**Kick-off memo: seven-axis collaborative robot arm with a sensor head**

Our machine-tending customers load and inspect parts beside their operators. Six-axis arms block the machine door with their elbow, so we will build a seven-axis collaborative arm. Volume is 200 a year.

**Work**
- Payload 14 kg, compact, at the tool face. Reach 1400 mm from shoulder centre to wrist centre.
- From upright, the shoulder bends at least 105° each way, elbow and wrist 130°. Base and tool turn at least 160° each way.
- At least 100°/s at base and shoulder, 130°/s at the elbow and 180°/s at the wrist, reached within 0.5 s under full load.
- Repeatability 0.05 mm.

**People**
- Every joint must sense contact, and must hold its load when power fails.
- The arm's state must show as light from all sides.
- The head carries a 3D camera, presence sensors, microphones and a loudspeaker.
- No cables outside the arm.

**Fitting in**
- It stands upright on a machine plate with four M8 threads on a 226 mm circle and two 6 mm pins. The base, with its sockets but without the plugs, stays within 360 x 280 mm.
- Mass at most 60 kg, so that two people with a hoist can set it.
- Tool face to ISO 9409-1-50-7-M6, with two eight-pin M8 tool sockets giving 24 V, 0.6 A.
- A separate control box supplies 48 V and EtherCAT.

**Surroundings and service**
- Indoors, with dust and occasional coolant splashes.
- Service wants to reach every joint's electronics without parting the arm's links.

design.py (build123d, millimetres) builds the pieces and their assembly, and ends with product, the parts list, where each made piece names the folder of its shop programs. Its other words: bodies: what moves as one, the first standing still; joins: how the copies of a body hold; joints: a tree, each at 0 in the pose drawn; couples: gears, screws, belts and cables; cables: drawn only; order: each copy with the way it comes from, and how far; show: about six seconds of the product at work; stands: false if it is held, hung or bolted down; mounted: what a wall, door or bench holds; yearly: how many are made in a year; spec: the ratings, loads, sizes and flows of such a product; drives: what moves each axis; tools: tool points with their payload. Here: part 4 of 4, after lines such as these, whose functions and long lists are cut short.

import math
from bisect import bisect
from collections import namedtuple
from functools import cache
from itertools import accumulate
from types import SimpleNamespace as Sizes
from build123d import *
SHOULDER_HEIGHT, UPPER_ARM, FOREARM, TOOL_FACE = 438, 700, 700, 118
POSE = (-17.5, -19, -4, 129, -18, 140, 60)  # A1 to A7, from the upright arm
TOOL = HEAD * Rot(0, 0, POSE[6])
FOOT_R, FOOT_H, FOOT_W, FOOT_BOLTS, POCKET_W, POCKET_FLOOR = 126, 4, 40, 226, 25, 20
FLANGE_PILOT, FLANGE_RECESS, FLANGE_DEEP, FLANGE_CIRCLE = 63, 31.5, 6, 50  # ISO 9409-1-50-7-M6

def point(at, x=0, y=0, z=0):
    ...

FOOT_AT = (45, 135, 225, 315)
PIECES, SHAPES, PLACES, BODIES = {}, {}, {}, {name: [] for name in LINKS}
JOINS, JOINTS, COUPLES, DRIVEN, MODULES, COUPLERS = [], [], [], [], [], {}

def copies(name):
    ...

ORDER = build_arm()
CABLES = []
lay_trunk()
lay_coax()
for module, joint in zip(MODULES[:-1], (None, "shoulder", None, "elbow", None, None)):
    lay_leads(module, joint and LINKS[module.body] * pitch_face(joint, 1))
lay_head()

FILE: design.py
if __name__ == "__main__":
    assembly = Compound(children=[
        *copies("Base"),  # Base
        *copies("Output bearing 40 wide outer ring"),  # Output bearing 40 wide outer ring
        *copies("Output bearing 40 wide inner ring"),  # Output bearing 40 wide inner ring
        *copies("Output seal 40 wide"),  # Output seal 40 wide
        *copies("Gear housing 40"),  # Gear housing 40
        *copies("Flexspline 40"),  # Flexspline 40
        *copies("Circular spline 40"),  # Circular spline 40
        *copies("Wave generator 40"),  # Wave generator 40
        *copies("Output shaft 40"),  # Output shaft 40
        *copies("Cable sleeve 40"),  # Cable sleeve 40
        *copies("Motor housing 40"),  # Motor housing 40
        *copies("Stator 40"),  # Stator 40
        *copies("Rotor 40"),  # Rotor 40
        *copies("Motor shaft 40"),  # Motor shaft 40
        *copies("Shaft seal large"),  # Shaft seal large
        *copies("Inner seal large"),  # Inner seal large
        *copies("Bearing 6806 outer ring"),  # Bearing 6806 outer ring
        *copies("Bearing 6806 inner ring"),  # Bearing 6806 inner ring
        *copies("Shim large"),  # Shim large
        *copies("Rear cap 40"),  # Rear cap 40
        *copies("Brake 71x21"),  # Brake 71x21
        *copies("Brake disc 71x21"),  # Brake disc 71x21
        *copies("Motor encoder ring large"),  # Motor encoder ring large
        *copies("Output encoder ring large"),  # Output encoder ring large
        *copies("Encoder read head large"),  # Encoder read head large
        *copies("Screw M10x30"),  # Screw M10x30
        *copies("Screw M6x55"),  # Screw M6x55
        *copies("Screw M3x8"),  # Screw M3x8
        *copies("O-ring 40"),  # O-ring 40
        *copies("Screw M6x18"),  # Screw M6x18
        *copies("Screw M3x20"),  # Screw M3x20
        *copies("Standoff M3x25"),  # Standoff M3x25
        *copies("Drive board large"),  # Drive board large
        *copies("Standoff M3x5"),  # Standoff M3x5
        *copies("Screw M3x5"),  # Screw M3x5
        *copies("Grommet 20"),  # Grommet 20
        *copies("Dowel 5x10"),  # Dowel 5x10
        *copies("Screw M6x30"),  # Screw M6x30
        *copies("Lead seal"),  # Lead seal
        *copies("Base coupling disc"),  # Base coupling disc
        *copies("Light strip 135"),  # Light strip 135
        *copies("Base light ring"),  # Base light ring
        *copies("Cable bush 19"),  # Cable bush 19
        *copies("Screw M8x20"),  # Screw M8x20
        *copies("Standoff M3x30"),  # Standoff M3x30
        *copies("Cable tie large"),  # Cable tie large
        *copies("Connector plate"),  # Connector plate
        *copies("Arm socket"),  # Arm socket
        *copies("Lock nut M20"),  # Lock nut M20
        *copies("Camera socket"),  # Camera socket
        *copies("Lock nut M12"),  # Lock nut M12
        *copies("Screw M4x10"),  # Screw M4x10
        *copies("Hatch gasket"),  # Hatch gasket
        *copies("Base hatch"),  # Base hatch
        *copies("Screw M3x10"),  # Screw M3x10
        *copies("Floor plate"),  # Floor plate
        *copies("Base cooling bar"),  # Base cooling bar
        *copies("Gap pad 38x6x3.0"),  # Gap pad 38x6x3.0
        *copies("Countersunk screw M3x8"),  # Countersunk screw M3x8
        *copies("Foot washer"),  # Foot washer
        *copies("Foot bolt M8x30"),  # Foot bolt M8x30
        *copies("Shoulder fork"),  # Shoulder fork
        *copies("Countersunk screw M5x16"),  # Countersunk screw M5x16
        *copies("Base band"),  # Base band
        *copies("Countersunk screw M2x4"),  # Countersunk screw M2x4
        *copies("Shoulder housing"),  # Shoulder housing
        *copies("Output bearing 40 outer ring"),  # Output bearing 40 outer ring
        *copies("Output bearing 40 inner ring"),  # Output bearing 40 inner ring
        *copies("Output seal 40"),  # Output seal 40
        *copies("Screw M6x75"),  # Screw M6x75
        *copies("Cable tie 40"),  # Cable tie 40
        *copies("Shoulder light ring"),  # Shoulder light ring
        *copies("Screw M2x6"),  # Screw M2x6
        *copies("Shoulder end cover"),  # Shoulder end cover
        *copies("Cover cooling bar"),  # Cover cooling bar
        *copies("Gap pad 38x6x4.0"),  # Gap pad 38x6x4.0
        *copies("Shoulder lid"),  # Shoulder lid
        *copies("Shoulder lid tape"),  # Shoulder lid tape
        *copies("Countersunk screw M2.5x8"),  # Countersunk screw M2.5x8
        *copies("Shoulder drive hub"),  # Shoulder drive hub
        *copies("Dowel 6x14"),  # Dowel 6x14
        *copies("Screw M8x35"),  # Screw M8x35
        *copies("Shoulder stub axle"),  # Shoulder stub axle
        *copies("Bearing 6816 outer ring"),  # Bearing 6816 outer ring
        *copies("Bearing 6816 inner ring"),  # Bearing 6816 inner ring
        *copies("Grommet 42"),  # Grommet 42
        *copies("Screw M5x20"),  # Screw M5x20
        *copies("Coax coupler"),  # Coax coupler
        *copies("Shoulder cover"),  # Shoulder cover
        *copies("Shoulder gasket"),  # Shoulder gasket
        *copies("Upper arm"),  # Upper arm
        *copies("Output bearing 32 wide outer ring"),  # Output bearing 32 wide outer ring
        *copies("Output bearing 32 wide inner ring"),  # Output bearing 32 wide inner ring
        *copies("Output seal 32 wide"),  # Output seal 32 wide
        *copies("Gear housing 32"),  # Gear housing 32
        *copies("Flexspline 32"),  # Flexspline 32
        *copies("Circular spline 32"),  # Circular spline 32
        *copies("Wave generator 32"),  # Wave generator 32
        *copies("Output shaft 32"),  # Output shaft 32
        *copies("Cable sleeve 32"),  # Cable sleeve 32
        *copies("Motor housing 32"),  # Motor housing 32
        *copies("Stator 32"),  # Stator 32
        *copies("Rotor 32"),  # Rotor 32
        *copies("Motor shaft 32"),  # Motor shaft 32
        *copies("Rear cap 32"),  # Rear cap 32
        *copies("Brake 71x14"),  # Brake 71x14
        *copies("Brake disc 71x14"),  # Brake disc 71x14
        *copies("Screw M5x35"),  # Screw M5x35
        *copies("O-ring 32"),  # O-ring 32
        *copies("Screw M4x16"),  # Screw M4x16
        *copies("Screw M3x14"),  # Screw M3x14
        *copies("Standoff M3x18"),  # Standoff M3x18
        *copies("Dowel 4x10"),  # Dowel 4x10
        *copies("Screw M4x25"),  # Screw M4x25
        *copies("Upper arm coupling disc"),  # Upper arm coupling disc
        *copies("Light strip 110"),  # Light strip 110
        *copies("Upper arm light ring"),  # Upper arm light ring
        *copies("Screw M6x16"),  # Screw M6x16
        *copies("Countersunk screw M6x16"),  # Countersunk screw M6x16
        *copies("Upper arm band"),  # Upper arm band
        *copies("Elbow housing"),  # Elbow housing
        *copies("Output bearing 32 outer ring"),  # Output bearing 32 outer ring
        *copies("Output bearing 32 inner ring"),  # Output bearing 32 inner ring
        *copies("Output seal 32"),  # Output seal 32
        *copies("Screw M5x50"),  # Screw M5x50
        *copies("Cable tie 32"),  # Cable tie 32
        *copies("Screw M4x14"),  # Screw M4x14
        *copies("Elbow light ring"),  # Elbow light ring
        *copies("Elbow end cover"),  # Elbow end cover
        *copies("Forearm"),  # Forearm
        *copies("Output bearing 25 wide outer ring"),  # Output bearing 25 wide outer ring
        *copies("Output bearing 25 wide inner ring"),  # Output bearing 25 wide inner ring
        *copies("Output seal 25 wide"),  # Output seal 25 wide
        *copies("Gear housing 25"),  # Gear housing 25
        *copies("Flexspline 25"),  # Flexspline 25
        *copies("Circular spline 25"),  # Circular spline 25
        *copies("Wave generator 25"),  # Wave generator 25
        *copies("Output shaft 25"),  # Output shaft 25
        *copies("Cable sleeve 25"),  # Cable sleeve 25
        *copies("Motor housing 25"),  # Motor housing 25
        *copies("Stator 25"),  # Stator 25
        *copies("Rotor 25"),  # Rotor 25
        *copies("Motor shaft 25"),  # Motor shaft 25
        *copies("Shaft seal small"),  # Shaft seal small
        *copies("Inner seal small"),  # Inner seal small
        *copies("Bearing 6704 outer ring"),  # Bearing 6704 outer ring
        *copies("Bearing 6704 inner ring"),  # Bearing 6704 inner ring
        *copies("Shim small"),  # Shim small
        *copies("Rear cap 25"),  # Rear cap 25
        *copies("Brake 48x14"),  # Brake 48x14
        *copies("Brake disc 48x14"),  # Brake disc 48x14
        *copies("Motor encoder ring small"),  # Motor encoder ring small
        *copies("Output encoder ring small"),  # Output encoder ring small
        *copies("Encoder read head small"),  # Encoder read head small
        *copies("Screw M5x12"),  # Screw M5x12
        *copies("Screw M3x18"),  # Screw M3x18
        *copies("Screw M2.5x8"),  # Screw M2.5x8
        *copies("O-ring 25"),  # O-ring 25
        *copies("Screw M3x12"),  # Screw M3x12
        *copies("Screw M2x14"),  # Screw M2x14
        *copies("Standoff M2.5x18"),  # Standoff M2.5x18
        *copies("Drive board small"),  # Drive board small
        *copies("Standoff M2.5x5"),  # Standoff M2.5x5
        *copies("Screw M2.5x5"),  # Screw M2.5x5
        *copies("Standoff M2.5x30"),  # Standoff M2.5x30
        *copies("Cable tie small"),  # Cable tie small
        *copies("Grommet 12"),  # Grommet 12
        *copies("Dowel 3x10"),  # Dowel 3x10
        *copies("Forearm coupling disc"),  # Forearm coupling disc
        *copies("Light strip 85"),  # Light strip 85
        *copies("Forearm light ring"),  # Forearm light ring
        *copies("Cable bush 12"),  # Cable bush 12
        *copies("Screw M5x14"),  # Screw M5x14
        *copies("Countersunk screw M5x14"),  # Countersunk screw M5x14
        *copies("Forearm band"),  # Forearm band
        *copies("Elbow drive hub"),  # Elbow drive hub
        *copies("Dowel 5x12"),  # Dowel 5x12
        *copies("Elbow stub axle"),  # Elbow stub axle
        *copies("Bearing 6813 outer ring"),  # Bearing 6813 outer ring
        *copies("Bearing 6813 inner ring"),  # Bearing 6813 inner ring
        *copies("Screw M4x20"),  # Screw M4x20
        *copies("Elbow cover"),  # Elbow cover
        *copies("Elbow gasket"),  # Elbow gasket
        *copies("Head body"),  # Head body
        *copies("Output bearing 25 outer ring"),  # Output bearing 25 outer ring
        *copies("Output bearing 25 inner ring"),  # Output bearing 25 inner ring
        *copies("Output seal 25"),  # Output seal 25
        *copies("Screw M3x30"),  # Screw M3x30
        *copies("Wrist light ring"),  # Wrist light ring
        *copies("Tool light ring"),  # Tool light ring
        *copies("Light strip 84"),  # Light strip 84
        *copies("Output bearing 20 outer ring"),  # Output bearing 20 outer ring
        *copies("Output bearing 20 inner ring"),  # Output bearing 20 inner ring
        *copies("Output seal 20"),  # Output seal 20
        *copies("Gear housing 20"),  # Gear housing 20
        *copies("Flexspline 20"),  # Flexspline 20
        *copies("Circular spline 20"),  # Circular spline 20
        *copies("Wave generator 20"),  # Wave generator 20
        *copies("Output shaft 20"),  # Output shaft 20
        *copies("Cable sleeve 20"),  # Cable sleeve 20
        *copies("Motor housing 20"),  # Motor housing 20
        *copies("Stator 20"),  # Stator 20
        *copies("Rotor 20"),  # Rotor 20
        *copies("Motor shaft 20"),  # Motor shaft 20
        *copies("Rear cap 20"),  # Rear cap 20
        *copies("Brake 42x9"),  # Brake 42x9
        *copies("Brake disc 42x9"),  # Brake disc 42x9
        *copies("Screw M3x25"),  # Screw M3x25
        *copies("Screw M2x8"),  # Screw M2x8
        *copies("Standoff M2.5x13"),  # Standoff M2.5x13
        *copies("Tool hub"),  # Tool hub
        *copies("Roller 6x6"),  # Roller 6x6
        *copies("Countersunk screw M4x10"),  # Countersunk screw M4x10
        *copies("Tool barrel"),  # Tool barrel
        *copies("Tool socket"),  # Tool socket
        *copies("Wrist drive hub"),  # Wrist drive hub
        *copies("Screw M5x25"),  # Screw M5x25
        *copies("Screw M4x12"),  # Screw M4x12
        *copies("Wrist cover"),  # Wrist cover
        *copies("Wrist gasket"),  # Wrist gasket
        *copies("Sensor carrier"),  # Sensor carrier
        *copies("Camera"),  # Camera
        *copies("People sensor"),  # People sensor
        *copies("Voice module"),  # Voice module
        *copies("Head computer"),  # Head computer
        *copies("Standoff M2.5x6"),  # Standoff M2.5x6
        *copies("Gap pad 24x24x2.5"),  # Gap pad 24x24x2.5
        *copies("Standoff M2.5x20"),  # Standoff M2.5x20
        *copies("Head gasket"),  # Head gasket
        *copies("Head cap"),  # Head cap
        *copies("Insert M3"),  # Insert M3
        *copies("Vent membrane"),  # Vent membrane
        *copies("Camera window"),  # Camera window
        *copies("Lens glass"),  # Lens glass
        *copies("Left side panel"),  # Left side panel
        *copies("Right side panel"),  # Right side panel
        *copies("Upper arm shell"),  # Upper arm shell
        *copies("Upper arm shell tape"),  # Upper arm shell tape
        *copies("Front forearm shell"),  # Front forearm shell
        *copies("Front forearm shell tape"),  # Front forearm shell tape
        *copies("Rear forearm shell"),  # Rear forearm shell
        *copies("Rear forearm shell tape"),  # Rear forearm shell tape
    ])


def at_angles(*angles):
    return {f"A{i + 1}": angle - drawn for i, (angle, drawn) in enumerate(zip(angles, POSE))}


product = {
    "name": "Seven-axis collaborative arm with sensor head",
    "yearly": 200,
    "pieces": PIECES,
    "bodies": BODIES,
    "joins": JOINS,
    "joints": JOINTS,
    "couples": COUPLES,
    "drives": DRIVEN,
    "tools": [{"on": "Tool barrel-1", "at": point(TOOL, 0, 0, TOOL_FACE), "payload_kg": 14}],
    # Rails, all 48 V from the control box by the base's socket, with one return; it is a protective extra-low voltage. They are chained from board to board.
    #   Drive rail, 30 A and 60 A at its peak (red; black is the return): the box holds its breaker, the braking resistor and the contactor, and shares it out among the axes.
    #   Violet cable: the logic rail, 3 A, which stays on; the brake rail, 2 A; and the torque-enable line, 0.5 A, from which each board makes its gates' supply.
    #   The stop button has the axes braked by their motors; then the box cuts the brake rail, the enable line and the drive rail. Encoders, bus, sensors and the tool stay live.
    #   A hold-to-run button at the box feeds the brake rail alone, so that one person can open a brake and move its axis without drive power.
    #   Each board fuses bridge, logic and brake, and makes 12 V 1 A (light), 5 V 2 A (encoders) and 3.3 V 0.6 A (chips). The head's computer makes 5 V 2 A and the tool's 24 V 0.6 A.
    # Motors A1 and A2 (23 A rms, 60 A peak), A3 and A4 (12 A, 30 A), A5 to A7 (4 A, 14 A): the bridge on each joint's board, by three orange leads; their thermistors by the white pair.
    # Brakes: the board's switch, by the black pair. Both encoders of a joint: its read head, by the white flat cable to the board.
    # Lights: the board's 12 V and data outputs, by three blue wires. Camera, people sensors, voice module and both tool sockets: the head's computer, by grey leads.
    # Green is EtherCAT. The grey coaxial cable takes the camera's images from the head's computer to the base's second socket; the control box works on them.
    "cables": CABLES,
    # The boards of A1, A3, A5, A6 and A7 are reached through the floor, the service windows and the head's cap; for A2 and A4, their joint is parted first
    "order": ORDER,
    "show": [
        {"move": at_angles(-50, 15, 0, 95, 0, 70, 0), "seconds": 1.2},
        {"move": at_angles(-50, 42, 0, 92, 0, 46, 90), "seconds": 0.8},
        {"move": at_angles(-50, 10, 0, 90, 0, 80, 90), "seconds": 0.8},
        {"move": at_angles(135, 22, -35, 88, 13, 74, -100), "seconds": 2},
        {"move": at_angles(135, 45, -35, 88, 28, 55, -100), "seconds": 0.8},
        {"move": at_angles(*POSE), "seconds": 2},
    ],
    "stands": False,
    "mounted": ["Base-1", *(f"Foot bolt M8x30-{i + 1}" for i in range(len(FOOT_AT)))],
    "spec": {"grams": 53000, "volts": 48, "mates": [["Tool barrel-1", f"PCD {FLANGE_CIRCLE}"], ["Base-1", f"PCD {FOOT_BOLTS}"]]},
}
